Survey firms, university labs and rescue services order sensor and delivery aircraft from our catalogue. They need an electric heavy-lift drone with eight rotors in four coaxial pairs, which one person can take out of a car and make ready on rough ground. It carries cameras, scanners or parcels under its belly, outdoors in sun and light rain, and the payload must be shielded from rotor vibration. Customers' landing frames and test stands suit rotor axes 860 mm apart across the diagonal. Anyone working at the craft on the ground must be able to hold its motors off by a control on the craft itself.

We are a small maker of machined airframes. We can pay for only a few dedicated tools, and assembly is by hand, with simple jigs.

| Subject | Target or limit |
| --- | --- |
| Volume | 200 a year |
| Payload | 9 kg (88 N) |
| Payload's mount | four M4 screws on a 50 mm circle |
| Payload's plug | M12 x 1, A-coded, 44.4 V at 4 A |
| Rotor diagonal | 860 mm |
| Mass ready to fly, without payload | 9.96 kg |
| Hover with full payload | 0.4 h |
| Supply | 44.4 V nominal, 3.3 kW at loaded hover |
| Full thrust, each rotor pair | 100 N |
| Free height under the craft, standing | at least 220 mm |
| Packed size, without loose pieces | at most 480 x 480 x 280 mm |
| Making ready | one person, 15 minutes, one hexagon key |
| Protection | IP52 |
| Works cost without batteries | at most €4,500 |

The designer's answer:

**What the thrust and the clock ask for**

I estimate 10.7 kg for the craft with its batteries, so it takes off at 19.7 kg: 193 N, or 48 N for each rotor pair. Full thrust is 400 N, 2.1 times the weight. That sets the two load cases. Each arm carries 100 N at 430 mm from the centre, and everything on board feels about 20 m/s².

At 3.3 kW, 0.4 h takes 1,320 Wh. Two 44.4 V, 15 Ah packs in parallel hold 1,332 Wh and weigh 5.2 kg. Two 22.2 V, 30 Ah packs in series would hold as much, but losing either would stop all the motors. Two 44.4 V packs of 11 Ah would hold only 977 Wh. Even with 1.4 kg less to lift, that is about 0.33 h.

**Propellers that fit the diagonal**

Neighbouring axes are 608 mm apart. A 24 inch propeller (610 mm) would strike its neighbour. An 18 inch one needs about 17% more power for the same lift, and hover falls to 0.35 h. I take 21 inch, 533 mm, which leaves 75 mm between the discs.

Each propeller sits directly on a flat motor of 160 rpm/V, which gives 0.06 N m per ampere. Loaded hover needs an estimated 0.7 N m at 4,000 rpm, against 0.9 N m rated. Over eight motors that is 0.7 × 419 × 8 = 2.3 kW at the shafts, so 1 kW is left for losses, electronics and payload. Full thrust needs 0.7 × 100/48 = 1.46 N m, against a peak of 1.5 N m at 25 A. That leaves 3% on an estimate, so a thrust test must show whether a stronger motor or a reducer is needed.

**Folding 860 mm into a 480 mm box**

With straight arms the craft is 678 mm square without propellers. Arms that fold down would hang 264 mm below their plane, and with the mast above it the pack would be 413 mm high. Plug-in arms would pack well, but each would have four supply leads and two signal pairs to connect in the field. So the arms swing level about vertical pins, all the same way round, and lie along the body's sides and ends. That packs to 431 x 407 x 253 mm.

**A joint that does not gape**

At the joint, 212 mm from the rotor, full thrust bends the arm with 21 N m. A union nut tightened by hand to 4 N m, with greased thread and shoulder, pulls with about 950 N. On plain butted faces 30 mm across, that holds only 950 N × 15 mm = 14 N m before they open.

Instead, a 13 mm long wedge with 7° flats swings into a socket opposite the pin, and the nut draws it home. The bending becomes a couple of about 2 kN on the flats. Without friction that pushes the wedge out with 2 × 2 kN × sin 7° = 490 N, about half the nut's pull. The pin's eye is drawn out 0.25 mm each way, so the wedge finds its own seat. The price is accuracy: an error in the wedge's thickness moves the seat four times as far, so both flats are milled from one zero. The outer half is 7075; the fixed half and the nut are 6061, all anodised. A sprung bolt drops into teeth in the nut's end and bars it from loosening until a button is slid back.

The arms are 25 x 22 mm carbon tubes. Where a tube leaves its root the stress is 100 N × 298 mm / 596 mm³ = 50 MPa. Each bonded end also has a steel dowel.

**One section for the body**

The body must join arms, legs, packs and payload. Milled from solid, its 186 x 226 x 109 mm block would weigh 12.4 kg and mostly become chips, which the cost aim rules out. A length of 6061 extrusion gives the deck, walls, side rails and screw bosses at once, and only local milling and drilling remain.

The arm roots lie under the deck. Each brings 100 N × 330 mm = 33 N m, which over the 32 mm between the deck and a tie plate below makes about 1 kN of push and pull. A 2 mm aluminium tie under each pair of roots takes the sideways part; the lengthwise part is left to the deck and the root screws. Whether the 2.6 mm deck bears these 23 N m from each root must be worked out before release; if not, it needs lengthwise ties.

**Packs above, payload below**

Packs under the belly would take 88 mm from the payload's height and leave about 155 mm. They go on the deck, strapped down between end stops, under a canopy.

The payload plate rests on eight silicone dampers, so the payload presses them and does not pull on them. At full thrust each bears 9 kg × 20 m/s² / 8 = 23 N, against 3 kg (29 N) rated. A lower plate on two folded side brackets carries the dampers. The payload reaches its mount through a 70 mm opening.

Two T-shaped legs of 18 mm carbon tube lean out by 20° to a track of 392 mm. A wing screw clamps each in its socket, and a rubber ring holds it while the screw is slack.

**Covers from few tools**

The canopy is ASA sheet, drawn over one raised tool; ASA bears sunlight well. Nose and tail covers come from one mould, 400 a year, and the tail is drilled afterwards for the canopy's release button. Their PC-ABS ages in sunlight and needs a UV-stabilised grade or paint, not specified yet. They are plastic, so the radio antennas work inside them. The satellite receiver and compass stand on a mast, away from the battery leads.

**Leads through a folding arm**

Each motor has its own 40 A controller behind a heat sink in the pod. The leads from the body run inside the arm, in a braided sleeve across the joint. Folding draws out about 27 mm, which a loose coil in the tube pays out and an elastic cord draws back.

Each pack feeds the power board through its own ideal diode, so a failed pack can't drain the other. If one pack carries the hover's whole 74 A, its diode of 0.5 mΩ gives off 74² × 0.0005 = 2.7 W. At the arm plug the supply parts for two controllers, and there each red lead has a 30 A fuse, above the motor's peak of 25 A. A short then stops one motor only; a single fuse for the arm would stop two.

Two separate 5 V supplies feed the autopilot. A latching stop button under the belly works a make and a break contact, and the throttles are freed only when the two disagree in the right sense. A loose plug therefore bars arming. Releasing the button starts nothing.

**Building and mending**

Motors, pods and arms are built aside, bonded and pinned on a jig. The arms then slide into the body's corners and are screwed to deck and ties. Leg sockets, mast, the floor with its electronics, payload mount and covers follow. The arm plugs, with the fuses on them, are reached through the deck's windows, and a controller comes out with its heat sink.

**Check against the brief**

- Payload 9 kg: to be tested. Thrust has margin by calculation, and so have the dampers if the payload hangs centrally; how well they shield it from vibration is open.
- Payload's mount and plug: met, four M4 nuts on 50 mm and an M12 socket for 4 A. The payload needs a neck under 70 mm wide to reach the plate.
- Rotor diagonal: met, 860 mm.
- Mass: missed, about 10.7 kg against 9.96 kg. Nothing cheap takes out 0.74 kg: will the buyer accept that?
- Hover: missed in practice. Emptying the packs fully gives 0.40 h at 3.3 kW, so any reserve comes off that. Larger packs would add mass: will the buyer take a shorter hover instead?
- Supply: 44.4 V met; 3.3 kW to be tested.
- 100 N a pair: to be tested. The motors are close to their peak, the lower rotors work in the upper ones' wash, and the joint relies on 4 N m from a hand on a 36 mm nut.
- Free height: met, 243 mm under the lowest damper, against 220 mm.
- Packed size: met, 431 x 407 x 253 mm, within 480 x 480 x 280 mm.
- Making ready: to be tested. Arms, legs and canopy need no tool; the propellers' 16 screws take most of the time. A payload fitted on site with M4 cap screws needs a second key, so four M4 button heads, which fit the propellers' 2.5 mm key, must come with the craft; they aren't in the parts list yet.
- IP52: missed at the motors, to be tested elsewhere. The motors are open, with only varnish and bearing shields against water, and their bells' 17.5 mm windows admit the 1 mm wire that the 5 keeps out. They need closed bells and bases, and other cooling, or will the buyer rate only the body?
- Holding the motors off: to be tested. Once pressed, the latching button keeps standing rotors from starting while someone works at the craft. The arms lie 347 mm above the ground and the button ends 70 mm below them, so a hand has 347 − 70 = 277 mm to come in from the tail, if the payload leaves that way free. The button is 95 mm clear of the lower discs in plan, but a hand must come from beneath, which isn't safe while the rotors turn. So the radio's motor cut comes first, and a label on the tail says so in 4 mm letters. Without the radio nobody can safely stop turning rotors: is that enough for the buyer, or must a stop within safe reach be added?
- Volume and cost: not costed. The extrusion, the shared cover mould, the formed canopy and the cut sheet parts serve them. All parts and tools, including the moulds for lamp covers and rubber feet, have yet to be priced.

Two electrical risks remain, and both are to be tested: whether one pack alone can carry the hover's 74 A, and whether an arm's fuse breaks a short that both packs feed. There is no main contactor; to open the main supply, both battery plugs must be pulled.

design.py (build123d, millimetres) builds the pieces and their assembly, and ends with product, the parts list, where each made piece names the folder of its shop programs. Its other words: bodies: what moves as one, the first standing still; joins: how the copies of a body hold; joints: a tree, each at 0 in the pose drawn; stops: copies that meet at the end of a range; springs: their two ends; cables: drawn only; order: each copy with the way it comes from, and how far; show: about six seconds of the product at work; carries: the load of its use; yearly: how many are made in a year; spec: the ratings, loads, sizes and flows of such a product; drives: what moves each axis; tools: tool points with their payload; balances: it walks, flies, swims or balances. Part 1 of 4:

FILE: design.py
"""Coaxial heavy-lift octocopter: an extruded core, four folding arms with two rotors each, two T legs and a damped payload plate."""
import math

from build123d import *


# ---------------------------------------------------------------- layout
WHEELBASE = 860
ROTOR_R = WHEELBASE / 2
ARM_Z = 347                                 # arm plane above the floor; the body's heights count from it
ARM_ANGLES = (45, 135, 225, 315)
ARM_NAMES = ("rear right", "rear left", "front left", "front right")
TUBE_D, TUBE_ID, TUBE_PLAY = 25, 22, 0.08   # carbon tube 25 x 22, ground under size
GLUED_D, WIRE_BORE = 25.1, 18               # seats that tubes are bonded in, and the ways behind them
TUBE_PIN, TUBE_PIN_FIT, TUBE_PIN_SUNK = (2.5, 4), 0.02, 0.15        # a short dowel, so much tight in the fitting, backs up each bond
TUBE_PIN_ROOM = 0.8                         # its hole in the tube is so much wider, for cut and hole to stray by 0.4; the jig sets the angle, and epoxy fills the gap
PITCH = {1.6: 0.35, 2: 0.4, 2.5: 0.45, 3: 0.5, 4: 0.7}              # ISO 261 coarse
CLEARANCE = {1.6: 1.8, 2: 2.4, 2.5: 2.9, 3: 3.4, 4: 4.5}            # ISO 273 medium
CAP_HEAD = {1.6: (3, 1.6, 1.5), 2: (3.8, 2, 1.5), 2.5: (4.5, 2.5, 2), 3: (5.5, 3, 2.5), 4: (7, 4, 3)}     # ISO 4762: across, high, key
BUTTON_HEAD = {2.5: (4.7, 1.4, 1.5), 3: (5.7, 1.65, 2)}             # ISO 7380
SUNK_HEAD = 6.72                            # ISO 10642 M3
DRILL_ANGLE = 140
LEAD_IN = 0.4

# ---------------------------------------------------------------- body core
CORE_X, CORE_Y = 84, 113                    # half width, half length
CORE_TOP, CORE_BOTTOM = 48, -61
CORE_WALL, LOWER_WALL = 2.6, 6
ROOT_LAND = (42, 80, 0.5)                   # extruded under the deck and milled off, to seat the arm roots: from x, to x, thick
ROOT_HALF = 15                              # half height of the arm roots, which lie under the deck
DECK_TOP = ROOT_HALF + CORE_WALL
RAIL_X, RAIL_FOOT, RAIL_CHIN = 93, -21, -17
LEDGE_X, LEDGE_T, LIP_X = 73, 4, 78
PORT_X, PORT_Z, PORT_BOSS = 80, (18.5, -43.5), 3.5
PORT_THREAD = 7
NOTCH_Y, NOTCH_R = 59, 2.1
DECK_WINDOWS = [(-33, 0, 54, 64), (33, 0, 54, 64), (0, -73, 76, 58), (0, 73, 76, 58)]       # x, y, wide, long
WINDOW_R = 6
STRAP_Y, STRAP_W, STRAP_T, STRAP_SLOT = 28, 20, 1, (68.5, 6, 26)    # slot: x, wide, long
STRAP_LAP = (3, 70)                         # its hook-and-loop closure lies on the side of a pack: thick, long
RAIL_SLOTS, RAIL_SLOT = (-26, 0, 26), (6, 22)
RAIL_MIDDLE = CORE_X + 3.3
UPPER_TRUSS = dict(y=(-104, 104), z=(24, 43), bays=4, depth=1.2)
LOWER_TRUSS = dict(y=(30, 104), z=(-55, -25), bays=2, depth=4.5)
TRUSS_RIB, TRUSS_R = 4, 3.2
FLOOR_T, FLOOR_SCREW_X, FLOOR_SCREW_Y, BRACKET_SCREW_Y = 2, 76, 100, 45
FLOOR_GAP = 0.15
DRAIN_D, DRAIN_Y = 3, RAIL_SLOTS[-1]        # lets the rain out of each rail

# ---------------------------------------------------------------- arm root, along its arm from the centre
ROOT_START, ROOT_SEAT, ROOT_SLEEVE = 79, 88, 14.5
ROOT_EARS = [(82.5, -16.5), (82.5, 16.5), (115.5, 16.5), (109, -16.5)]
ROOT_EAR_R, ROOT_FILLET, ROOT_THREAD, ROOT_PLAY = 3.5, 4.2, 8.5, 0.04
ROOT_FACE_Y = NOTCH_Y + NOTCH_R
ROOT_PIN_X = 100
ROOT_GROMMET = dict(groove=14, wall=3, lip=17)
ROOT_SEAL = (RAIL_X - CORE_X + CORE_WALL, 28, 3)                    # foam, squeezed to the notch's radius
TIE_W, TIE_EDGE, TIE_FILLET = 16, 4.5, 8

# ---------------------------------------------------------------- folding joint, from the outer half's face
JOINT_R = 218
FOLD, NOSE_FOLD = 134, 130.9                # along the sides, and across the ends, where the pod meets the cover
HINGE_D, HINGE_L, HINGE_PIN_X = 29, 46, -39
HINGE_SEAT, HINGE_BORE, FLARE = 19, 14, 1.5
HINGE_LUG = dict(start=-32, end=-16, half=5, top=23, fillet=3.2)
LOCK_D, LOCK_PITCH, LOCK_L, NECK_D = 32, 1.5, 7.5, 30               # thread M32 x 1.5 on the fixed half, and the neck behind it
# A wedge on the outer half swings into a socket in the fixed half, and the collar draws it tight; the faces stay apart.
# Full thrust, 21 N m, is a couple of 2 kN on the wedge's flats. That pushes it out with 490 N at most, against the collar's 950 N.
WEDGE_L, WEDGE_HALF, WEDGE_ANGLE, FACE_GAP = 13, 10, 7, 0.5
WEDGE_LAND = WEDGE_HALF - 0.1               # the flats run out on a land, so that the root stays clear of the socket's mouth
WEDGE_SECTION = [(-0.5, WEDGE_LAND), (-6.5, WEDGE_LAND), (-10, 3)]  # half of it at the root, as y and z; it lies opposite the pin, to swing clear
MORTISE_Y, MORTISE_DEPTH, MORTISE_R = (-10.5, 7), 14.5, 3
PIN_D, PIN_L, PIN_X, PIN_Y, PIN_SPOT = 4, 14, -10, 11, 5            # dowel ISO 8734, m6
PIN_SEAT = PIN_D - 0.03                     # reamed for a press fit
FORK_W, FORK_LEAD, TONGUE_PLAY, TONGUE_R = 6, 2, 0.1, 4.7           # the lead-in squeezes the disc spring, and beds the loom as it bends
TONGUE_EYE, EYE_FLOAT = 4.1, 0.25           # the eye is drawn out so far each way, for the wedge to find its seat with the pin unloaded
TONGUE_BORE, TONGUE_PIN_X = 13, 24
DISC_SPRING, DISC_SEAT = (8, 4.2, 0.4, 0.6), (8.2, 0.4)             # DIN 2093: across, bore, thick, free height; its seat in the tongue
RELIEF_Y, RELIEF_DEPTH = 9, 1.3             # room for the tongue's face as it starts to swing
SLEEVE_D, SLEEVE_END, SLEEVE_SEAT = 28, 38, 7
RIM_D, RIM_L, RIM_RELIEF = 30.2, 5.5, (27.6, 1)                     # the outer half's rim, on whose square back the collar bears, and the groove behind it
# The fork's floor follows the tongue's tip; a ramp beside it is the stop, on which the tongue's back lies when the arm is folded.
FORK_FLOOR, RAMP_OFF = PIN_X - TONGUE_R - EYE_FLOAT - 0.35, RIM_D / 2 - PIN_Y
COLLAR_D, COLLAR_START, COLLAR_CONE, COLLAR_END, COLLAR_TAIL_D, COLLAR_EDGE = 36, -12, 10, 14, 31, 0.3
COLLAR_THREAD, COLLAR_RELIEF, COLLAR_BORE = (-9, -0.5), 2, 28.1
COLLAR_MOUTH_D, COLLAR_CORE_D = 32.2, 30.4
FLUTES, FLUTE_D, FLUTE_DEPTH, FLUTE_X = 14, 6, 0.6, (-9, 11)
TEETH, TOOTH_GAP, TOOTH_DEPTH = 24, 2.5, 2.2                        # in the collar's end; one tooth is 0.06 mm of draw
# A sprung bolt in the lug clicks over the teeth as the collar is tightened, and bars its way back until the button is slid away.
LATCH_Z, LATCH_BORE, LATCH_FLOOR, LATCH_BITE, LATCH_STROKE = 18.8, 5, -31, 1.9, 2.5
BOLT_D, BOLT_BACK, BOLT_FLAT, BOLT_SEAT, BOLT_TIP = 4.85, -24, 1.6, 5.2, dict(square=1.15, land=0.4, long=2.5)
LATCH_SPRING = dict(wire=0.5, outer=4.5, active_coils=5, free_length=9)                     # 3.4 N, and 7.7 N drawn back
KNOB, KNOB_X, KNOB_CHAMFER = (10, 8, 3.2), -20.5, 0.6
KNOB_STEM, KNOB_SLOT, KNOB_LIFT, KNOB_HOLE, KNOB_SEAT = (5, 3.8), 4, 0.1, 2.2, (4, 2.2)
KNOB_Z = HINGE_LUG["top"] + KNOB_LIFT
KNOB_STEM_L = KNOB_Z - LATCH_Z - BOLT_FLAT
ORING_CORD, ORING_X, ORING_GROOVE = 1.5, 10.5, (30.4, 2)            # O-ring 28 x 1.5
COLLAR_TURNS = 14
SLIT_W, SAW_D, SAW_DIP = 1.2, 40, 1.5       # clamps are slit by a saw that dips into the bore

# ---------------------------------------------------------------- pod, from the rotor axis
POD_X0, POD_X1, POD_Y, POD_Z = -37, 30, 14.5, 16.5
POD_END_WALL, POD_ROOM_Z, POD_ROOM_R = 4, 12, 4.2
CLAMP_X0, CLAMP_SEAT, CLAMP_PIN_X = -66, -39, -57
POD_PIN, POD_PIN_FREE = (3, 28), 3.1        # one dowel through clamp and tube, tight in one wall and set in sealant in the other, so that the clamp can close
CLAMP_FLAT = POD_Y * math.tan(math.radians(22.5))
CLAMP_LUGS, CLAMP_LUG_L, CLAMP_LUG_Z, CLAMP_SCREW_Z, CLAMP_FILLET = (-62.5, -50.5), 7, -22, -18.5, 5.2
CLAMP_SLIT_END, CLAMP_CHAMFER = -52, 0.8
TAB_X, TAB_Y, TAB_H, TAB_SCREW_X, TAB_SCREW_Z = 6.7, 12, 7.5, 4.2, 4
GROMMET_X, GROMMET_LIP_T = -22.5, 1.5
POD_GROMMET = dict(groove=13, wall=POD_Z - POD_ROOM_Z, lip=15.5)    # the motor's plug passes its hole
SINK_X, SINK_L, SINK_T = (POD_X0 + POD_X1) / 2, POD_X1 - POD_X0, 3.5
SINK_GROOVES, SINK_GROOVE, SINK_PITCH = 10, (60, 1.5, 2.2), 2.45    # groove: long, wide, deep
SINK_CUTS, SINK_CUT_PITCH = 7, 7.5           # across the fins
SINK_SCREW_X, SINK_SCREW_Z, SINK_SCREW_SEAT, SINK_THREAD = 23, 14.3, (3.3, 1.7), 4
HEAD_POCKET = (6, 3.2)                      # the motor screws' heads locate the motor plate
LAMP_OUTLINE = [(18, 0), (17.95, 1.5), (9, 7.5), (7, 7.5), (5, 11.5)]                       # half width, height
LAMP_WALL, LAMP_DRAFT, LAMP_SCREW, LAMP_SEAT, LAMP_SEAT_D, LAMP_BOSS_D = 1.4, 1, (11.5, 13.2), 2, 4.4, 7.4
LAMP_LENS = (28, 6.5, 0.4)                  # long, wide, proud
LAMP_THREAD, LAMP_WIRE_D = 5, 7
LAMP_LIMITER, COVER_LIMITER, LIMITER_PLAY = (3, 2.2), (4.5, 3.2), 0.1                       # steel sleeves take the screws' pull off the plastic covers: across, bore
ESC_L, ESC_W, ESC_BOARD = 55, 22, 4.1
FLAT_PLUG_T, FLAT_PLUG_L, FLAT_PLUG_NOSE = 5.2, 9, 5                # the XT30 and MR30 plugs and their sockets lie flat on the controller
MOTOR_PORT, POWER_PORT = (14, 5.2, 11.6), (0, -5.9, 10.2)           # their mouths face the arm: x, z, wide
SIGNAL_PLUG, THROTTLE_PORT, LAMP_PORT = (4, 5, 6), (14, -6), (21, -6)                       # JST GH, upright
FEED_D, PHASE_D, PHASE_PITCH, THROTTLE_D = 3.2, 2.8, 3.5, 1.8       # 14 AWG, 16 AWG and a twisted pair

# ---------------------------------------------------------------- motor 6007, from its mounting face
PLATE_H, PLATE_WEB, PLATE_BAR_Y, PLATE_HOLE, PLATE_PLAY = 8.5, 2, 7, 12, 0.05
POST_D, POST_FILLET = 6.4, 1.6
MOTOR_PCD = 30                              # four M3
POST = MOTOR_PCD / 2 * math.sqrt(0.5)
MOTOR_Z = POD_Z + PLATE_H
BEARING_D, BEARING_OD, BEARING_W = 6, 15, 5                         # 696ZZ
BEARING_SEAT = BEARING_OD - 0.01            # N6
BEARING_RING, BEARING_SHIELD = 8.9, (13.4, 0.25)                    # inner ring across; the shields and how deep they lie
BASE_D, BASE_H, BASE_LAND_D, BASE_HUB_D, BASE_RIM_D, BASE_ARM, BASE_THREAD = 38, 13.5, 13.4, 19, 33, 7, 6.5
STATOR_D, STATOR_BORE, STATOR_Z, STATOR_H, SLOTS = 60, 36, 6, 7, 24
MOTOR_D, RING_ID, RING_Z, RING_H, POLES, AIR_GAP = 67, 64.2, 5, 11.5, 28, 0.3
BELL_BOSS_D, BELL_BOSS_H, BELL_RIM_H, BELL_H, BELL_HUB_D = 8, 1.5, 3.8, 5.5, 22
BELL_SPIGOT = RING_Z + RING_H - BASE_H
SPOKES, SPOKE_W, SPOKE_ROOM, SPOKE_R = 6, 4.5, (24, 59), 2.7
SHAFT_HEAD, SHAFT_HEAD_SEAT, SHAFT_THREAD = (7.2, 1), (7.8, 1.2), 8 # the head lies sunk, so that the propeller bears on the bell
JOURNAL_PLAY, SHAFT_PRESS, SHAFT_SHORT = 0.008, 0.03, 0.3           # ground g5, to slide in the bearings, and u6; it ends inside the lower bearing
SLEEVE_BORE, SLEEVE_COLLAR, WASHER = 6.1, (BASE_LAND_D - 0.4, 1), (9, 3.2, 1)               # washer DIN 7349
PILOT_D, PILOT_PLAY, PROP_PCD = 4, 0.04, 12                         # propeller face: 4 mm pilot, two M3 on 12
GLUE_GAP = 0.06
PROP_Z = BASE_H + BELL_H
PROP_D, PROP_HUB_T, PROP_HUB_W = 533, 4, 22                         # 21 x 6.3 inch
# radius, leading edge, trailing edge, blade angle, thickness
BLADE = [(14, 11, -11, 0, 4), (28, 10.5, -10.5, 2, 4.4), (44, 11, -11, 9, 4.6), (60, 13.5, -19, 20, 4.4), (78, 16.5, -32, 24, 4.2), (100, 18, -39, 22, 3.8),
         (130, 17.5, -36, 17, 3.3), (165, 16, -29, 13, 2.8), (200, 14, -22, 10, 2.3), (232, 12, -17, 8, 1.9), (254, 9, -13, 7, 1.5), (PROP_D / 2, 0, -11, 7, 1)]
PROP_ANGLES = [(52, 46), (136, 140), (136, 137), (49, 47)]          # upper and lower blades of each arm, from x
UPPER_CLOCKWISE = (False, True, False, True)                        # the standard X8: they alternate round the craft
CAP_D, CAP_T, CAP_CHAMFER = 22, 2, 0.6

# ---------------------------------------------------------------- canopy and end covers
CANOPY_RIM, CANOPY_KNEE, CANOPY_TOP = 50, 81, 112
CANOPY_PLAN = [(49.5, 165), (92.5, 116), (92.5, 84.5), (84, 76)]    # a quarter of the rim, from the nose to the waist
CANOPY_ROOF = [(41, 143), (72, 108), (72, 86), (66, 80)]
CANOPY_DRAFT, CANOPY_WALL, CANOPY_R = 3, 1.3, 3
COVER_NOSE, COVER_TOP, COVER_WALL = (48, 48), CORE_TOP, 2
COVER_SIDE = [(48, 13), (33, 6), (16.5, -60), (0, CORE_BOTTOM - FLOOR_T)]                   # from the brow down to the belly
COVER_SHIELD = [(-57, 38, 30), (4.5, 28, 44)]                       # height, half width and reach of the raised middle
SHIELD_FLANK, COVER_BLEND = 4, 2.5
COVER_PAD = dict(inner=72, outer=87.5, reach=15, root=14, tip=10.5)
COVER_SEAT, COVER_SEAT_D, COVER_BOSS_D, COVER_DRAFT = 4, 6.4, 10, 1
RIM_DRAFT = 3                               # the rim under the gasket falls outward
SHELF, SHELF_Y, SHELF_T, SHELF_SCREW = (48, 40), 21, 3, 109         # the inlet plate, and its sockets' place beyond the core
STOP_BAR, STOP_SCREW_X = (108, 6, 8), -48   # across each end of the packs
INLET_X, INLET, INLET_SCREW = 30, (28, 13, 16), 18
BUTTON_Z, BUTTON_D = 25, 12                 # the rubber button on the tail that frees the canopy
LABEL, LABEL_AT = (34, 26, 0.2), (28, 31)   # the warning beside it, clear above the folded arm
CATCH_W, CATCH_H, CATCH_PLAY = 30, 16, 0.2
CATCH_TONGUE, CATCH_TIP = (20, 2.4, 31), (8, 2.5, 5)                # wide, thick, reach into the cover; its tip: wide, set back, long
BEAD, BEAD_Z, BEAD_LEAD = 1.5, 14, 30       # bead and barb hook square, and have a ramp to go on
CATCH_GUIDE, GUIDE_FLARE = (1.6, 7, 18), (3.5, 9)                   # thick, deep, high; they open toward the top by so much over so long
GASKET_T, GASKET_GAP, GASKET_W, GASKET_IN = 4, 2.9, 3, (-0.5, 1.8)  # soft EPDM foam, 25 kPa at this squeeze: 50 N in all
FLANGE_T, FLANGE_IN = 2, (3, 5.5)           # the flange reaches so far inside the covers and the core
FLANGE_Z = CORE_TOP + GASKET_GAP
BATTERY, BATTERY_R, BATTERY_GAP, PAD_T = (65, 210, 88), 6, 1, 1
BATTERY_Z = DECK_TOP + PAD_T

# ---------------------------------------------------------------- mast
MAST_AT = (-RAIL_MIDDLE, 45)
MAST_D, MAST_BORE, MAST_TOP = 4, 2.2, 149
MAST_BASE_D, MAST_BASE_H = 6, 68
MAST_FOOT, MAST_SCREW_Z, MAST_DIMPLE, ROD_Z = -ROOT_HALF - 2, 5, (2.6, 0.4), 1
MAST_PIN, MAST_PIN_HOLE, MAST_PIN_Z = (1, 2), 1.05, (11, 138)       # key base and disc to the rod, and so the compass to the airframe
MAST_WAY_D, MAST_WAY_Z, LEAD_D = 3, -3, 1.8 # the receiver's lead leaves the mast at 45 degrees, toward the nose
MAST_GATE = 5.4                             # the rail's slot has the centre of its round end so near the seat's centre, and opens it for the lead
MAST_GROMMET, MAST_GROMMET_AT = dict(groove=11, wall=CORE_WALL, lip=14), (RAIL_SLOTS[-1], -4)                              # the lead's plug passes its hole
DISC_D, DISC_EDGE, DISC_T, DISC_CONE, DISC_NECK = 28, 0.8, 1.8, 2.5, 9.8
RADOME_H, RADOME_WALL, RADOME_ROOM, RADOME_EDGE, RADOME_SKIRT = 3, 0.8, 19, 1.4, 0.6        # the disc's upper half is a closed cap over the receiver
GNSS, GNSS_SEAT, GNSS_PLAY = (12, 16, 3), 1, 0.1                    # its pocket sets the receiver's heading, with the patch clear of the metal
DISC_Z = MAST_TOP - RADOME_H
SPIGOT_D = DISC_D - 2 * (RADOME_WALL + 0.2)

# ---------------------------------------------------------------- landing gear, along the leg from the skid
TRACK, LEG_ANGLE, LEG_D, LEG_ID = 392, 20, 18, 16
SKID_D, SKID_ID, SKID_L = 10, 8, 436
FOOT_D, FOOT_L, FOOT_END, FOOT_RIBS, FOOT_RIB_PITCH, FOOT_GROOVE, FOOT_HOLE = 20, 75, 4, 9, 7, (2, 1), 3
FOOT_FLUTES, FOOT_FLUTE = 4, (1.8, 110)     # vee grooves along it: deep, angle
FOOT_GRIP = 0.35
SOCKET_MOUTH, SOCKET_D, SOCKET_DEPTH, SOCKET_TOP = 269, 22, 26, -39
SOCKET_LUG = dict(reach=17.5, half=5, high=7, screw=14.3, seat=6)
SOCKET_R, SOCKET_SLIT_END = 10, 12
SOCKET_FLANGE = dict(start=27, half=26, thick=4.5)
SOCKET_SCREW_Y, SOCKET_SCREW_Z, SOCKET_PIN_Y = 15.5, (-53, PORT_Z[1]), 22.5
PLUG_NOSE, PLUG_SHANK, PLUG_BORE, PLUG_SLOT = 9, 18, 12, (3.2, 4)
PLUG_PIN_Z, TEE_PIN, TEE_PIN_Z = -9, (3, 22), 17
DETENT_RING_Z, PLUG_GROOVE, SOCKET_GROOVE = 2.5, (15.8, 2), (18.4, 1.6)                     # an O-ring 15 x 1.5 on the plug clicks into the socket
KEY_PIN_D, KEY_PIN_L, KEY_PIN_X, KEY_PIN_SEAT = 3, 8, -6, 5         # a dowel ISO 2338 in the socket's floor keys the leg
THUMB_L, THUMB_SHOULDER, THUMB_WINGS = 10, 10, (14, 2, 9)
TEE_TOP, TEE_SEAT, TEE_RING_D, TEE_NECK, TEE_SHOULDER, TEE_FILLET = 28, 10, 13, 3, 9, 5.2
TEE_LUG = dict(reach=17.5, half=5, high=7, screw=14.3, fillet=3.2)
TEE_SLIT_END = 25
LEG_L = SOCKET_MOUTH + SOCKET_DEPTH - PLUG_NOSE - TEE_SEAT
RING_IN_SOCKET = SOCKET_DEPTH - PLUG_NOSE + DETENT_RING_Z

# ---------------------------------------------------------------- payload isolator
SHEET_T, BEND_R = 2, 2
TRAY_Z, TRAY, TRAY_OPENING, TRAY_SCREW_Y = -101, (170, 140), 70, 28
TRAY_CORNER_HOLES, TRAY_CORNER_D = (58, 57), 14
BRACKET_X, BRACKET_TOE, BRACKET_L, BRACKET_ACCESS = 84.5, 70, 124, 6
BRACKET_WINDOWS = [(-50, 12, 16), (0, 72, 22), (50, 12, 16)]        # y, long, high; the middle one is room for fingers at the leg's screw
BRACKET_H = CORE_BOTTOM - FLOOR_T - TRAY_Z - SHEET_T
DAMPERS, DAMPER_R, DAMPER_D, DAMPER_H, DAMPER_NECK, DAMPER_HEAD = 8, 60, 14, 16, 8, (11, 2.5)
PAYLOAD_Z = TRAY_Z + SHEET_T + DAMPER_H
PAYLOAD_R, PAYLOAD_CORNER, PAYLOAD_PCD, PAYLOAD_BORE, PAYLOAD_WINDOW = 70, 8, 50, 30, (44, 16)                      # four M4 on 50
CLINCH = {3: (4.2, 6.3, 1.5), 4: (5.4, 7.9, 2)}                     # self-clinching nuts: shank, body, high

# ---------------------------------------------------------------- avionics
BOARD, BOARD_T, BOARD_R, BOARD_SCREWS, SPACER_H = (126, 96), 2, 4, (48, 40), 10
BOARD_Z = CORE_BOTTOM + SPACER_H
OUTLET_R, OUTLET, OUTLET_PITCH = 46, (8.2, 15.6, 8), 7.2            # XT60
FEED_PAD = (10, 38)                         # each pack has two pads, at its own end of the board
PACK_DIODE, PACK_DIODE_AT = (24, 20, 4), (-10, 21)                  # beside the pad of each pack's red lead
FUSE, FUSE_PITCH = (3.6, 10), 4             # across and long, in its sleeve; two stand on the plus pole of each arm plug
OUTLET_HOLE, FEED_HOLE = 4.5, 5.2
ARM_PORTS = [(59, y) for y in (17.1, 5.7, -5.7, -17.1)]             # throttle signals
PILOT_PORT, THROTTLES_PORT, BACKUP_PORT, PAYLOAD_PORT = (14, -42), (37, 0), (-57, 9), (-57, -9)
AUTOPILOT_Y, AUTOPILOT, AUTOPILOT_CUBE, FOAM_T = -82, (84, 44, 15), (38, 14), 3
PILOT_PLUG, PILOT_PLUG_IN = (8.8, 4, 5.7), 3                        # JST GH, six ways
RADIO_AT, RADIO, BACKUP_AT, BACKUP = (43, 82), (52, 34, 12), (-50, 82), (40, 26, 10)
RADIO_PORTS, BACKUP_PORTS = [(12, -10), (-12, 10), (12, 10)], [(-4, -6), (10, -6)]
DIPOLE, DIPOLE_Z = (8, 48, 0.8), -26        # one radio antenna inside each end cover, clear of the metal
# The payload's socket is a female M12, A-coded to IEC 61076-2-101, mounted from behind by M16 x 1.5
PAYLOAD_AT, PAYLOAD_BUSH, PAYLOAD_SOCKET_H, PAYLOAD_HEX = (-17, 96), (16, 1.5, 10), 12, (19, 3)                            # hexagon of flange and nut: across flats, thick
M12_THREAD, M12_BORE, M12_INSERT, M12_CONTACTS = (12, 1, 7), (10.5, 9), 8.1, (5, 1, 7)      # contacts: circle, across, deep
# The stop button hangs under the belly, below the lower blades and 95 mm inside their tips, where a hand comes from beneath; thread M7 x 0.75
SWITCH_AT, SWITCH_BUSH, SWITCH_H, SWITCH_HEX, SWITCH_LUGS = (8, 96), (7, 0.75, 6), 15, (10, 2), (-3, 0, 3)
PANEL_PLAY, PANEL_FLAT = 0.2, 0.8           # the socket's bush has a flat, which keeps it from turning
# The six leads of an arm: two supply pairs and two throttle leads, as diameter, distance from the axis and angle
LOOM = [(FEED_D, 2.9, a) for a in (315, 225, 135, 45)] + [(THROTTLE_D, 4.4, a) for a in (270, 90)]
LOOM_TIGHT, LOOM_SLEEVE_D, LOOM_SLEEVE_X = 0.85, 10, (-38, 54)      # the braid's ends, from the joint; folding draws 27 mm of it out of the arm
COIL_R, COIL_TURNS, COIL_EASE, CORD_D = 8.8, 2, 5, 2
LANES, LANE_Y, LANE_Z = (66, 72), 40, -31   # signal leads beside the board

LOW = (Align.CENTER, Align.CENTER, Align.MIN)
HIGH = (Align.CENTER, Align.CENTER, Align.MAX)
SIDES = (1, -1)
X, Y, Z = Vector(1, 0, 0), Vector(0, 1, 0), Vector(0, 0, 1)


# ================================================================ places and features that pieces share
def four(a, b):
    return [(i * a, j * b) for i in SIDES for j in SIDES]


def polar(r, angle):
    return r * math.cos(math.radians(angle)), r * math.sin(math.radians(angle))


def turned(point, angle):
    c, s = polar(1, angle)
    return point[0] * c - point[1] * s, point[0] * s + point[1] * c


def facing(at, way):
    """A place whose z points along way."""
    return Plane(origin=at, z_dir=way).location


def outline(points, plane=Plane.XY, blend=0, corners=slice(None)):
    with BuildSketch(plane) as sketch:
        with BuildLine():
            Polyline(*points, close=True)
        make_face()
        if blend:
            fillet([sketch.vertices().sort_by_distance((*p, 0))[0] for p in points[corners]], blend)
    return sketch.sketch


def drilled(points, out, d, depth, pointed=False):
    """Holes into a face that looks along out."""
    tip = d / 2 / math.tan(math.radians(DRILL_ANGLE / 2))
    with Locations(*[facing(p, out) for p in points]):
        Cylinder(d / 2, depth, align=HIGH, mode=Mode.SUBTRACT)
        if pointed:
            with Locations((0, 0, -depth)):
                Cone(0, d / 2, tip, align=HIGH, mode=Mode.SUBTRACT)


def core_depth(size, thread):
    return thread + 2 * PITCH[size]


def tapped(points, out, size, thread):
    """Blind threads, with the core hole below them."""
    drilled(points, out, size, thread)
    drilled(points, out, size - PITCH[size], core_depth(size, thread), pointed=True)


def countersunk(points, out, depth):
    drilled(points, out, CLEARANCE[3], depth)
    with Locations(*[facing(p, out) for p in points]):
        Cone(0, SUNK_HEAD / 2, SUNK_HEAD / 2, align=HIGH, mode=Mode.SUBTRACT)


def saw_path(bore, start, end):
    """Where the slitting saw's centre runs: along the clamp from start to end, and how far from its axis."""
    return start, end, bore / 2 - SAW_DIP + SAW_D / 2


def slit(plane, path):
    """What the saw takes; the plane's x runs along the clamp and its y outward."""
    start, end, off = path
    with BuildSketch(plane.offset(-SLIT_W / 2)) as sketch:
        with Locations(((start + end) / 2, off)):
            SlotCenterToCenter(abs(end - start), SAW_D)
    return sketch.sketch


def lugged_ring(d, lug_half, lug_top, radius, plane):
    """A clamp's section: a disc with a lug toward the plane's y."""
    with BuildSketch(plane) as sketch:
        Circle(d / 2)
        Rectangle(2 * lug_half, lug_top, align=(Align.CENTER, Align.MIN))
        fillet([v for v in sketch.vertices() if 0 < v.Y < lug_top - 1 and abs(abs(v.X) - lug_half) < 0.01], radius)
    return sketch.sketch


def tube(d, bore, length):
    with BuildPart() as part:
        Cylinder(d / 2, length, align=LOW)
        Cylinder(bore / 2, length, align=LOW, mode=Mode.SUBTRACT)
    return part.part


def pinned_tube(d, bore, length, holes, room=TUBE_PIN_ROOM):
    """A carbon tube, ground and drilled for its pins: each is a place along it, a side and a diameter."""
    with BuildPart() as part:
        add(tube(d - TUBE_PLAY, bore, length))
        for z, side, pin in holes:
            drilled([Z * z + side * d / 2], side, pin + room, d / 2)
    return part.part


def pin_seat(at, out, depth=4):
    drilled([at], out, TUBE_PIN[0] - TUBE_PIN_FIT, depth)


ROOT_SCREWS = [(i * x, j * y) for i, j in four(1, 1) for x, y in (turned(ear, 45) for ear in ROOT_EARS)]
TIE_SCREWS = [(i * x, y) for i in SIDES for x, y in ROOT_SCREWS[:3]]
SOCKET_SCREWS = [(j * SOCKET_SCREW_Y, z) for z in SOCKET_SCREW_Z for j in SIDES]
SOCKET_PINS = [(j * SOCKET_PIN_Y, SOCKET_SCREW_Z[1]) for j in SIDES]
COVER_SCREWS = [(i * PORT_X, z) for z in PORT_Z for i in SIDES]
FLOOR_SCREWS, BRACKET_SCREWS = four(FLOOR_SCREW_X, FLOOR_SCREW_Y), four(FLOOR_SCREW_X, BRACKET_SCREW_Y)
SHELF_SCREWS = [(j * (INLET_X + i * INLET_SCREW), j * SHELF_SCREW) for j, i in four(1, 1)]
STOP_THREADS = [(j * STOP_SCREW_X, j * SHELF_SCREW) for j in SIDES]
STOP_SCREWS = [INLET_X + INLET_SCREW, INLET_X - INLET_SCREW, STOP_SCREW_X]
SHELF_THREADS = [(INLET_X + i * INLET_SCREW, y) for i in SIDES for y in (SHELF_SCREW - CORE_Y, SHELF_Y)]
POSTS = four(POST, POST)
PROP_SCREWS = [(i * PROP_PCD / 2, 0) for i in SIDES]
DAMPER_SPOTS = [polar(DAMPER_R, k * 360 / DAMPERS) for k in range(DAMPERS)]
PAYLOAD_NUTS = [polar(PAYLOAD_PCD / 2, a) for a in ARM_ANGLES]
MAST_WAY = Vector(0, -1, -1).normalized()
MAST_INLET = Vector(CORE_WALL - CORE_X, *MAST_GROMMET_AT)
FLUTE_ANGLES = [90 + k * 360 / FLUTES for k in range(FLUTES)]
BOLT_FRONT = COLLAR_START + LATCH_BITE
PHASE_HOLES = [(PHASE_D, (0, j * PHASE_PITCH)) for j in (1, 0, -1)]
SHIELD_SLOPE = math.atan2(COVER_SHIELD[1][2] - COVER_SHIELD[0][2], COVER_SHIELD[1][0] - COVER_SHIELD[0][0] - COVER_WALL)      # of its inner face
CLAMP_SAW = saw_path(TUBE_D, CLAMP_X0 - SAW_D / 2, CLAMP_SLIT_END)
SOCKET_SAW = saw_path(LEG_D, -SAW_D / 2, SOCKET_SLIT_END)
TEE_SAW = saw_path(LEG_D, TEE_TOP + SAW_D / 2, TEE_SLIT_END)
LEG_PLACES = [Pos(i * TRACK / 2, 0, FOOT_D / 2) * Rot(0, -i * LEG_ANGLE, 0) for i in SIDES]
SOCKET_PLACE = LEG_PLACES[0] * Pos(0, 0, SOCKET_MOUTH)
BODY = Pos(0, 0, ARM_Z)
BODY_IN_SOCKET = SOCKET_PLACE.inverse() * BODY


# ================================================================ body
def core_section():
    """The extrusion's outline and its two voids, as (x, z)."""
    wall, lower, boss, ledge = CORE_X - CORE_WALL, CORE_X - LOWER_WALL, PORT_X - PORT_BOSS, CORE_BOTTOM + LEDGE_T
    high, low = PORT_Z
    half = [(wall, ROOT_HALF), (wall, -ROOT_HALF), (lower, RAIL_CHIN), (lower, low + PORT_BOSS), (boss, low + PORT_BOSS), (boss, low - PORT_BOSS),
            (lower, low - PORT_BOSS), (lower, ledge), (LEDGE_X, ledge), (LEDGE_X, CORE_BOTTOM), (CORE_X, CORE_BOTTOM), (CORE_X, RAIL_FOOT),
            (RAIL_X, RAIL_CHIN), (RAIL_X, DECK_TOP), (CORE_X, DECK_TOP), (CORE_X, CORE_TOP), (LIP_X, CORE_TOP), (LIP_X, CORE_TOP - CORE_WALL),
            (wall, CORE_TOP - CORE_WALL), (wall, high + PORT_BOSS), (boss, high + PORT_BOSS), (boss, DECK_TOP)]
    void = [(CORE_X, -ROOT_HALF), (RAIL_X - CORE_WALL, -ROOT_HALF), (RAIL_X - CORE_WALL, ROOT_HALF), (CORE_X, ROOT_HALF)]
    return half + [(-x, z) for x, z in half[::-1]], [void, [(-x, z) for x, z in void[::-1]]]


def truss(y, z, bays, depth):
    """Triangular pockets between zigzag ribs, as (y, z)."""
    step = (y[1] - y[0]) / bays
    with BuildSketch() as sketch:
        for k in range(bays):
            a, b = y[0] + k * step, y[0] + (k + 1) * step
            if k % 2:
                a, b = b, a
            rib = math.copysign(TRUSS_RIB, b - a)
            add(outline([(a + rib, z[0]), (b - rib / 2, z[0]), (b - rib / 2, z[1] - TRUSS_RIB / 2)]))
            add(outline([(a + rib / 2, z[0] + TRUSS_RIB / 2), (b - rib, z[1]), (a + rib / 2, z[1])]))
        fillet(sketch.vertices(), TRUSS_R)
    return sketch.sketch


def deck_windows():
    with BuildSketch() as sketch:
        for x, y, wide, long in DECK_WINDOWS:
            with Locations((x, y)):
                RectangleRounded(wide, long, WINDOW_R)
    return sketch.sketch


def make_body_core():
    rim, voids = core_section()
    with BuildPart() as part:
        extrude(outline(rim, Plane.XZ), CORE_Y, both=True)
        for void in voids:
            extrude(outline(void, Plane.XZ), CORE_Y, both=True, mode=Mode.SUBTRACT)
        # notches for the arm roots, pockets in the walls, threads for the leg sockets
        for i in SIDES:
            with BuildSketch(Plane.YZ.offset(i * RAIL_X)):
                with Locations(*[(j * CORE_Y, 0) for j in SIDES]):
                    RectangleRounded(2 * (CORE_Y - NOTCH_Y), 2 * ROOT_HALF, NOTCH_R)
            extrude(amount=-i * (RAIL_X - CORE_X + CORE_WALL), mode=Mode.SUBTRACT)
            lower = truss(**LOWER_TRUSS)
            for pockets, depth in ((truss(**UPPER_TRUSS), UPPER_TRUSS["depth"]), (lower, LOWER_TRUSS["depth"]), (mirror(lower, Plane.YZ, mode=Mode.PRIVATE), LOWER_TRUSS["depth"])):
                extrude(Plane.YZ.offset(i * CORE_X) * pockets, depth, dir=-i * X, mode=Mode.SUBTRACT)
            drilled([(i * CORE_X, y, z) for y, z in SOCKET_SCREWS], i * X, 4, CORE_X - PORT_X + PORT_BOSS)
            drilled([(i * CORE_X, y, z) for y, z in SOCKET_PINS], i * X, KEY_PIN_D - 0.02, CORE_X - PORT_X + PORT_BOSS)
        # deck
        extrude(Plane.XY.offset(DECK_TOP) * deck_windows(), -CORE_WALL, mode=Mode.SUBTRACT)
        with BuildSketch(Plane.XY.offset(DECK_TOP)):
            with Locations(*four(STRAP_SLOT[0], STRAP_Y)):
                SlotOverall(STRAP_SLOT[2], STRAP_SLOT[1], rotation=90)
            with Locations(*[(i * RAIL_MIDDLE, y) for i in SIDES for y in RAIL_SLOTS]):
                SlotOverall(RAIL_SLOT[1], RAIL_SLOT[0], rotation=90)
            SlotCenterPoint((MAST_AT[0], RAIL_SLOTS[-1] + RAIL_SLOT[0]), (MAST_AT[0], MAST_AT[1] - MAST_GATE), RAIL_SLOT[0])
        extrude(amount=-CORE_WALL, mode=Mode.SUBTRACT)
        countersunk([(x, y, DECK_TOP) for x, y in ROOT_SCREWS], Z, CORE_WALL)
        for spots, d in ((SHELF_SCREWS, CLEARANCE[3]), (STOP_THREADS, 3)):
            drilled([(x, y, DECK_TOP) for x, y in spots], Z, d, CORE_WALL)
        # the mast's seat, set screw and lead; drains
        drilled([(*MAST_AT, DECK_TOP)], Z, MAST_BASE_D + 0.1, DECK_TOP - MAST_FOOT)
        drilled([(-RAIL_X, MAST_AT[1], MAST_SCREW_Z)], -X, 2.5, CORE_WALL)
        drilled([MAST_INLET], X, MAST_GROMMET["groove"], CORE_WALL)
        drilled([(i * RAIL_MIDDLE, DRAIN_Y, -ROOT_HALF) for i in SIDES], Z, DRAIN_D, -ROOT_HALF - RAIL_FOOT)
        # threads for the floor and the end covers
        drilled([(x, y, CORE_BOTTOM) for x, y in FLOOR_SCREWS + BRACKET_SCREWS], -Z, 3, LEDGE_T)
        for j in SIDES:
            tapped([(x, j * CORE_Y, z) for x, z in COVER_SCREWS], j * Y, 3, PORT_THREAD)
    return part.part


def socket_bush(play=0):
    """The payload socket's bush, with its flat."""
    r = (PAYLOAD_BUSH[0] + play) / 2
    with BuildSketch() as sketch:
        Circle(r)
        with Locations((0, PANEL_FLAT - r)):
            Rectangle(2 * r, r, align=(Align.CENTER, Align.MAX), mode=Mode.SUBTRACT)
    return sketch.sketch


def make_floor():
    with BuildPart() as part:
        with BuildSketch():
            RectangleRounded(2 * CORE_X, 2 * (CORE_Y - FLOOR_GAP), 2)
            with Locations(*FLOOR_SCREWS, *BRACKET_SCREWS, *four(*BOARD_SCREWS)):
                Circle(CLEARANCE[3] / 2, mode=Mode.SUBTRACT)
            add(Pos(*PAYLOAD_AT) * socket_bush(PANEL_PLAY), mode=Mode.SUBTRACT)
            with Locations(SWITCH_AT):
                Circle((SWITCH_BUSH[0] + PANEL_PLAY) / 2, mode=Mode.SUBTRACT)
        extrude(amount=FLOOR_T)
    return part.part


def root_plan():
    """The arm root from above, x along the arm: a sleeve with three ears, squared off to fill the notch in the rail."""
    inner = CORE_X - CORE_WALL
    with BuildSketch() as sketch:
        add(outline([(ROOT_START, -ROOT_SLEEVE), (2 * CORE_Y, -ROOT_SLEEVE), (2 * CORE_Y, ROOT_SLEEVE), (ROOT_START, ROOT_SLEEVE)]))
        add(outline([turned(p, -45) for p in ((inner, ROOT_FACE_Y), (RAIL_X, ROOT_FACE_Y), (RAIL_X, CORE_Y), (inner, CORE_Y))]))
        add(outline([turned(p, -45) for p in ((0, 0), (RAIL_X, 0), (RAIL_X, CORE_Y), (0, CORE_Y))]), mode=Mode.INTERSECT)
        with Locations(*ROOT_EARS[:3]):
            Circle(ROOT_EAR_R)
        offset(amount=ROOT_FILLET, kind=Kind.ARC)
        offset(amount=-ROOT_FILLET, kind=Kind.ARC)
    return sketch.sketch


def make_arm_root():
    half = ROOT_HALF - ROOT_PLAY
    with BuildPart() as part:
        extrude(Pos(-ROOT_SEAT, 0) * root_plan(), half, both=True)
        drilled([(0, 0, 0)], -X, GLUED_D, CORE_Y)
        drilled([(0, 0, 0)], X, WIRE_BORE, ROOT_SEAT - ROOT_START - ROOT_GROMMET["wall"])
        drilled([(0, 0, 0)], X, ROOT_GROMMET["groove"], ROOT_SEAT - ROOT_START)
        for k in SIDES:
            tapped([(x - ROOT_SEAT, y, k * half) for x, y in ROOT_EARS], k * Z, 3, ROOT_THREAD)
            pin_seat((ROOT_PIN_X - ROOT_SEAT, 0, k * half), k * Z)       # on both faces: two of the roots are turned over
    return part.part


def make_cross_tie():
    """Under each pair of roots; with the deck above them it carries the arms' bending from side to side."""
    (x, near), (inner, middle), (_, far) = TIE_SCREWS[:3]
    waist = TIE_W / 2 - TIE_EDGE
    half = [(inner, middle + waist), (x, far), (x, near), (inner, middle - waist)]
    with BuildPart() as part:
        with BuildSketch() as plan:
            add(outline(half + [(-a, b) for a, b in half[::-1]]))
            offset(amount=TIE_EDGE, kind=Kind.ARC)
            fillet([v for v in plan.vertices() if abs(v.X) < inner], TIE_FILLET)
            with Locations(*TIE_SCREWS):
                Circle(CLEARANCE[3] / 2, mode=Mode.SUBTRACT)
        extrude(amount=SHEET_T)
    return part.part

def make_root_seal():
    """Closes the rail's end against the arm root."""
    with BuildPart() as part:
        with BuildSketch():
            RectangleRounded(*ROOT_SEAL[:2], 0.5)
        extrude(amount=ROOT_SEAL[2])
    return part.part


def whole(quarter):
    """An outline from its quarter."""
    half = quarter + [(x, -y) for x, y in quarter[::-1]]
    return half + [(-x, y) for x, y in half[::-1]]


def inset(points, steps):
    """The outline with each side moved inward by its step; the corners run clockwise."""
    lines = []
    for a, b, step in zip(points, points[1:] + points[:1], steps):
        normal = (Vector(b) - Vector(a)).cross(Z).normalized()
        lines.append((normal, normal.dot(Vector(a)) + step))
    corners = []
    for (m, p), (n, q) in zip(lines[-1:] + lines[:-1], lines):
        det = m.X * n.Y - m.Y * n.X
        corners.append(((p * n.Y - q * m.Y) / det, (q * m.X - p * n.X) / det))
    return corners


def canopy_form(wall=0, below=0):
    """The canopy as a solid, a wall's thickness inside its skin, with its skirt carried on below the rim."""
    rim, roof = whole(CANOPY_PLAN), whole(CANOPY_ROOF)
    lean = math.tan(math.radians(CANOPY_DRAFT))
    slopes = []
    for a, b, c in zip(rim, rim[1:] + rim[:1], roof):
        run = (Vector(b) - Vector(a)).cross(Z).normalized().dot(Vector(c) - Vector(a)) - lean * (CANOPY_KNEE - CANOPY_RIM)
        slopes.append(run / (CANOPY_TOP - CANOPY_KNEE))
    knee = lean * (CANOPY_KNEE - CANOPY_RIM) + wall
    levels = [(CANOPY_RIM - below, [wall - lean * below] * len(rim)), (CANOPY_KNEE - wall / 4, [knee] * len(rim)),
              (CANOPY_TOP - wall, [knee + s * (CANOPY_TOP - CANOPY_KNEE - 0.75 * wall) for s in slopes])]
    rings = [[Vector(x, y, z) for x, y in inset(rim, steps)] for z, steps in levels]
    facets = [Face(Wire.make_polygon([low[k - 1], low[k], high[k], high[k - 1]])) for low, high in zip(rings, rings[1:]) for k in range(len(rim))]
    with BuildPart() as part:
        add(Solid(Shell(facets + [Face(Wire.make_polygon(rings[0])), Face(Wire.make_polygon(rings[-1]))])).fix())
        fillet([e for e in part.edges() if e.bounding_box().max.Z > CANOPY_RIM + 1], CANOPY_R - wall / 2)
    return part.part


def make_canopy():
    with BuildPart() as part:
        add(canopy_form())
        add(canopy_form(CANOPY_WALL, below=2), mode=Mode.SUBTRACT)
    return part.part


def seat_plan(cover_step, core_step, radius):
    """The top edge of the core and the end covers, moved inward."""
    corners = whole([(COVER_NOSE[0], CORE_Y + COVER_NOSE[1]), (CORE_X, CORE_Y + 2)])
    with BuildSketch() as sketch:
        add(outline(inset(corners, [cover_step, core_step, cover_step, cover_step] * 2)))
        fillet(sketch.vertices(), radius)
    return sketch.sketch


def rim_plan():
    """The inside of the canopy, where its flange lies."""
    rim, step = whole(CANOPY_PLAN), CANOPY_WALL + math.tan(math.radians(CANOPY_DRAFT)) * (FLANGE_Z + FLANGE_T - CANOPY_RIM)
    with BuildSketch() as sketch:
        add(outline(inset(rim, [step] * len(rim))))
        fillet(sketch.vertices(), CANOPY_R - CANOPY_WALL / 2)
    return sketch.sketch


def make_canopy_flange():
    """Glued inside the canopy's rim; it stiffens the rim and carries the gasket and the catches."""
    with BuildPart() as part:
        with BuildSketch():
            add(rim_plan())
            add(seat_plan(*FLANGE_IN, CANOPY_R), mode=Mode.SUBTRACT)
        extrude(amount=FLANGE_T)
    return part.part


def make_canopy_gasket():
    with BuildPart() as part:
        with BuildSketch():
            add(seat_plan(*GASKET_IN, 2 * CANOPY_R))
            add(seat_plan(*(step + GASKET_W for step in GASKET_IN), CANOPY_R), mode=Mode.SUBTRACT)
        extrude(amount=GASKET_T)
    return part.part


def ramp(rise, angle):
    return rise / math.tan(math.radians(angle))


def make_canopy_catch():
    """Glued in each end of the canopy; its tongue hooks under the cover's bead. The origin is on the cover's outer top edge."""
    (wide, thick, long), (tip_wide, back, tip_long) = CATCH_TONGUE, CATCH_TIP
    lean, root = math.tan(math.radians(CANOPY_DRAFT)), GASKET_GAP + FLANGE_T
    skin = CANOPY_PLAN[0][1] - CANOPY_WALL - lean * (COVER_TOP + root - CANOPY_RIM) - CORE_Y - COVER_NOSE[1]
    face, top, knee = -COVER_WALL - BEAD - CATCH_PLAY, root + CATCH_H, tip_long - long
    barb, crest = face + BEAD + 0.1, -BEAD_Z - 1
    foot = crest - ramp(barb - face, BEAD_LEAD)
    with BuildPart() as part:
        extrude(outline([(face - thick, root), (face, root), (face, -BEAD_Z), (barb, -BEAD_Z), (barb, crest), (face, foot), (face, knee), (face - back, -long),
                         (face - back - thick / 2, -long), (face - thick, knee)], Plane.YZ), wide / 2, both=True)
        half = [(wide / 2, root), (wide / 2, foot), (tip_wide / 2, -long)]
        extrude(outline(half + [(-x, z) for x, z in half[::-1]], Plane.XZ), wide, both=True, mode=Mode.INTERSECT)
        extrude(outline([(face - thick, root), (skin, root), (skin - lean * CATCH_H, top), (skin - lean * CATCH_H - 2, top), (face - thick, root + 4)], Plane.YZ), CATCH_W / 2, both=True)
    return part.part


def cover_form(wall=0):
    """The end cover as a solid; with a wall, the room in it, which is open to the top and to the core."""
    (nose_x, nose_y), past, blend = COVER_NOSE, 5 * bool(wall), COVER_BLEND - wall
    plan = [(-CORE_X, -past), (-CORE_X, 2), (-nose_x, nose_y), (nose_x, nose_y), (CORE_X, 2), (CORE_X, -past)]
    side = [(-past, COVER_TOP + past), (nose_y, COVER_TOP + past), *COVER_SIDE[:-1], (-past, COVER_SIDE[-1][1])]
    (low, low_x, low_y), (high, high_x, high_y) = COVER_SHIELD
    rows = [(COVER_SIDE[2][1] + wall, low_x, COVER_SIDE[2][0]), (low + wall, low_x, low_y), (high, high_x, high_y), (COVER_SIDE[0][1] + 2, high_x - 1, high_y - 6)]
    with BuildPart() as part:
        extrude(outline(inset(plan, [wall] * len(plan)), Plane.XY, blend, slice(2, 4)), 2 * COVER_TOP, both=True)
        extrude(outline(inset(side, [wall, 0, wall, wall, wall, wall]), Plane.YZ, blend, slice(2, 5)), CORE_X, both=True, mode=Mode.INTERSECT)
        loft([outline([(-x - SHIELD_FLANK + wall, y - 16), (x + SHIELD_FLANK - wall, y - 16), (x - wall, y - wall), (wall - x, y - wall)], Plane.XY.offset(z), blend, slice(2, 4))
              for z, x, y in rows], ruled=True)
        pad = COVER_PAD
        for i in SIDES:
            loft([outline([(i * (pad["inner"] - wall), wall - h), (i * (x - wall), wall - h), (i * (x - wall), h - wall), (i * (pad["inner"] - wall), h - wall)], Plane.XZ.offset(-y), blend)
                  for y, x, h in ((0, RAIL_X, pad["root"]), (pad["reach"] - wall, pad["outer"], pad["tip"]))])
    return part.part


def cover_room():
    """The hollow of the end cover, with the screw bosses standing in it, and the bead and two guides for the canopy's catch."""
    wall, under, (thick, deep, high) = COVER_NOSE[1] - COVER_WALL, COVER_TOP - BEAD_Z, CATCH_GUIDE
    long, guide = COVER_PAD["reach"] + COVER_SEAT, CATCH_TONGUE[0] / 2 + 2 * CATCH_PLAY + thick / 2
    with BuildPart() as part:
        add(cover_form(COVER_WALL))
        with Locations(*[facing((x, 0, z), Y) for x, z in COVER_SCREWS]):
            Cone(COVER_BOSS_D / 2, COVER_BOSS_D / 2 + long * math.tan(math.radians(COVER_DRAFT)), long, align=LOW, mode=Mode.SUBTRACT)
        extrude(outline([(wall, under + 0.6 + ramp(BEAD, BEAD_LEAD)), (wall - BEAD, under + 0.6), (wall - BEAD, under), (wall, under)], Plane.YZ), guide, both=True, mode=Mode.SUBTRACT)
        with BuildSketch(Plane.XZ.offset(-wall)):
            for i in SIDES:
                knee = (i * guide, COVER_TOP - 2 - GUIDE_FLARE[1])
                for end in ((i * (guide + GUIDE_FLARE[0]), COVER_TOP - 2), (i * guide, COVER_TOP - high)):
                    SlotCenterPoint((Vector(knee) + Vector(end)) / 2, end, thick)
        extrude(amount=deep, taper=COVER_DRAFT, mode=Mode.SUBTRACT)
    return part.part


def make_end_cover():
    long = COVER_PAD["reach"] + COVER_SEAT
    with BuildPart() as part:
        add(cover_form())
        add(cover_room(), mode=Mode.SUBTRACT)
        edge = [Vector(x, y, COVER_TOP) for x, y in ((CORE_X, 2), COVER_NOSE, (-COVER_NOSE[0], COVER_NOSE[1]), (-CORE_X, 2))]
        for a, b in zip(edge, edge[1:]):
            out = (b - a).cross(Z).normalized()
            with Locations(Plane((a + b) / 2 - out * COVER_WALL, x_dir=b - a, z_dir=Z + out * math.tan(math.radians(RIM_DRAFT)))):
                Box((b - a).length + 4 * COVER_WALL, 4 * COVER_WALL, COVER_WALL, align=LOW, mode=Mode.SUBTRACT)
        drilled([(x, 0, z) for x, z in COVER_SCREWS], -Y, COVER_LIMITER[0] + LIMITER_PLAY, COVER_SEAT)
        with Locations(*[facing((x, COVER_SEAT, z), Y) for x, z in COVER_SCREWS]):
            Cone(COVER_SEAT_D / 2, COVER_SEAT_D / 2 + long * math.tan(math.radians(COVER_DRAFT)), long, align=LOW, mode=Mode.SUBTRACT)
    return part.part


def make_tail_cover():
    """The same moulding, drilled for the canopy's button"""
    with BuildPart() as part:
        add(make_end_cover())
        drilled([(0, COVER_NOSE[1], BUTTON_Z)], Y, BUTTON_D, COVER_WALL)
    return part.part


def make_release_button():
    """A closed rubber boot whose pip stands before the catch's tongue; its lip lies on z = 0."""
    r, pip = BUTTON_D / 2, COVER_WALL + BEAD
    with BuildPart() as part:
        revolve(outline([(0, 1.5), (r, 1.5), (r + 1.5, 0.7), (r + 1.5, 0), (r, 0), (r, -COVER_WALL), (r + 0.6, -COVER_WALL), (r, -COVER_WALL - 1), (r - 1, -COVER_WALL - 1), (r - 1, 0.7),
                         (2.5, 0.7), (2, -pip), (0, -pip)], Plane.XZ), Axis.Z)
    return part.part


def make_battery_stop():
    with BuildPart() as part:
        Box(*STOP_BAR, align=LOW)
        drilled([(x, 0, STOP_BAR[2]) for x in STOP_SCREWS], Z, CLEARANCE[3], STOP_BAR[2])
    return part.part


def inlet_plate_blank():
    with BuildSketch() as sketch:
        with Locations((INLET_X, SHELF_SCREW - CORE_Y - 5)):
            RectangleRounded(*SHELF, 3, align=(Align.CENTER, Align.MIN))
        with Locations((INLET_X, SHELF_Y)):
            RectangleRounded(INLET[0] + 0.8, INLET[1] + 0.8, 0.6, mode=Mode.SUBTRACT)
    return sketch.sketch


def make_inlet_plate():
    """Under each end of the deck; it carries a battery socket."""
    with BuildPart() as part:
        extrude(inlet_plate_blank(), SHELF_T)
        drilled([(x, y, SHELF_T) for x, y in SHELF_THREADS], Z, 3, SHELF_T)
    return part.part


def make_battery_pad():
    with BuildPart() as part:
        with BuildSketch():
            RectangleRounded(2 * BATTERY[0], BATTERY[1] + 1, WINDOW_R)
            add(deck_windows(), mode=Mode.SUBTRACT)
        extrude(amount=PAD_T)
    return part.part


def make_mast_base():
    """A tube that stands through the rail; a set screw in its dimple holds it, with the lead's window facing the rail's slot."""
    r = MAST_BASE_D / 2
    with BuildPart() as part:
        add(Pos(0, 0, MAST_FOOT - DECK_TOP) * tube(MAST_BASE_D, MAST_D, MAST_BASE_H + DECK_TOP - MAST_FOOT))
        chamfer(part.edges().filter_by(GeomType.CIRCLE).group_by(SortBy.RADIUS)[-1], LEAD_IN)
        drilled([Vector(0, 0, MAST_WAY_Z - DECK_TOP) + MAST_WAY * 2 * r], MAST_WAY, MAST_WAY_D, 2 * r)
        drilled([(-r, 0, MAST_SCREW_Z - DECK_TOP)], -X, *MAST_DIMPLE)
        drilled([(-r, 0, MAST_PIN_Z[0] - DECK_TOP)], -X, MAST_PIN_HOLE, r)
    return part.part


def disc_outline():
    """Radius and height, from the neck's end to the rim."""
    r, neck = SPIGOT_D / 2, MAST_BASE_D / 2
    return [(neck, -DISC_T - DISC_NECK), (neck, -DISC_T - DISC_CONE), (neck + DISC_CONE, -DISC_T), (r - DISC_CONE, -DISC_T), (r, -DISC_EDGE), (r, 0)]


def receiver_seat():
    with BuildSketch() as sketch:
        RectangleRounded(GNSS[0] + GNSS_PLAY, GNSS[1] + GNSS_PLAY, 3)
    return sketch.sketch


def make_mast_disc():
    """The rod runs through it, up to the receiver, and lines the lead's way."""
    rows, bore = disc_outline(), (MAST_D + 0.1) / 2
    with BuildPart() as part:
        revolve(outline([(bore, rows[0][1]), *rows, (bore, 0)], Plane.XZ), Axis.Z)
        extrude(receiver_seat(), -GNSS_SEAT, mode=Mode.SUBTRACT)
        drilled([(-MAST_BASE_D / 2, 0, MAST_PIN_Z[1] - DISC_Z)], -X, MAST_PIN_HOLE, MAST_BASE_D / 2)
    return part.part


def make_radome():
    """Bonded all round on the disc; its skirt centres it, and drips clear of the seam."""
    r, room, skirt, roof = DISC_D / 2, RADOME_ROOM / 2, DISC_D / 2 - RADOME_WALL, RADOME_H - RADOME_WALL
    with BuildPart() as part:
        revolve(outline([(0, roof), (room, roof), (room, 0), (skirt, 0), (skirt, -RADOME_SKIRT), (r, -RADOME_SKIRT), (r, RADOME_EDGE), (room + RADOME_WALL, RADOME_H), (0, RADOME_H)], Plane.XZ), Axis.Z)
    return part.part


# ================================================================ folding joint
def ramp_point(along, off=0):
    """A point on the fork's ramp, or so far off it."""
    x, y = turned((along, RAMP_OFF - off), FOLD)
    return PIN_X + x, PIN_Y + y


def mouth_outline():
    """Radius and place, from the fixed half's face to the wire way."""
    return [(HINGE_BORE / 2 + FLARE, -FACE_GAP), (HINGE_BORE / 2, -FACE_GAP - FLARE)]


def wedge_half(along):
    """From the middle to either flat, so far from the wedge's root."""
    return WEDGE_HALF - along * math.tan(math.radians(WEDGE_ANGLE))


def wedge_plane(k):
    """Square to the wedge's upper (1) or lower (-1) flat, at its root; z points out of the socket along the flat."""
    along, up = polar(1, k * WEDGE_ANGLE)
    return Plane((0, 0, k * WEDGE_HALF), x_dir=Y, z_dir=(along, 0, up))


def mortise_half(k):
    """The socket's section, from one flat to past the middle."""
    (far, near), high = MORTISE_Y, WEDGE_HALF + MORTISE_R + 0.5
    with BuildSketch(wedge_plane(k)) as sketch:
        with Locations(((far + near) / 2, -k * high / 2)):
            RectangleRounded(near - far, high, MORTISE_R)
    return sketch.sketch
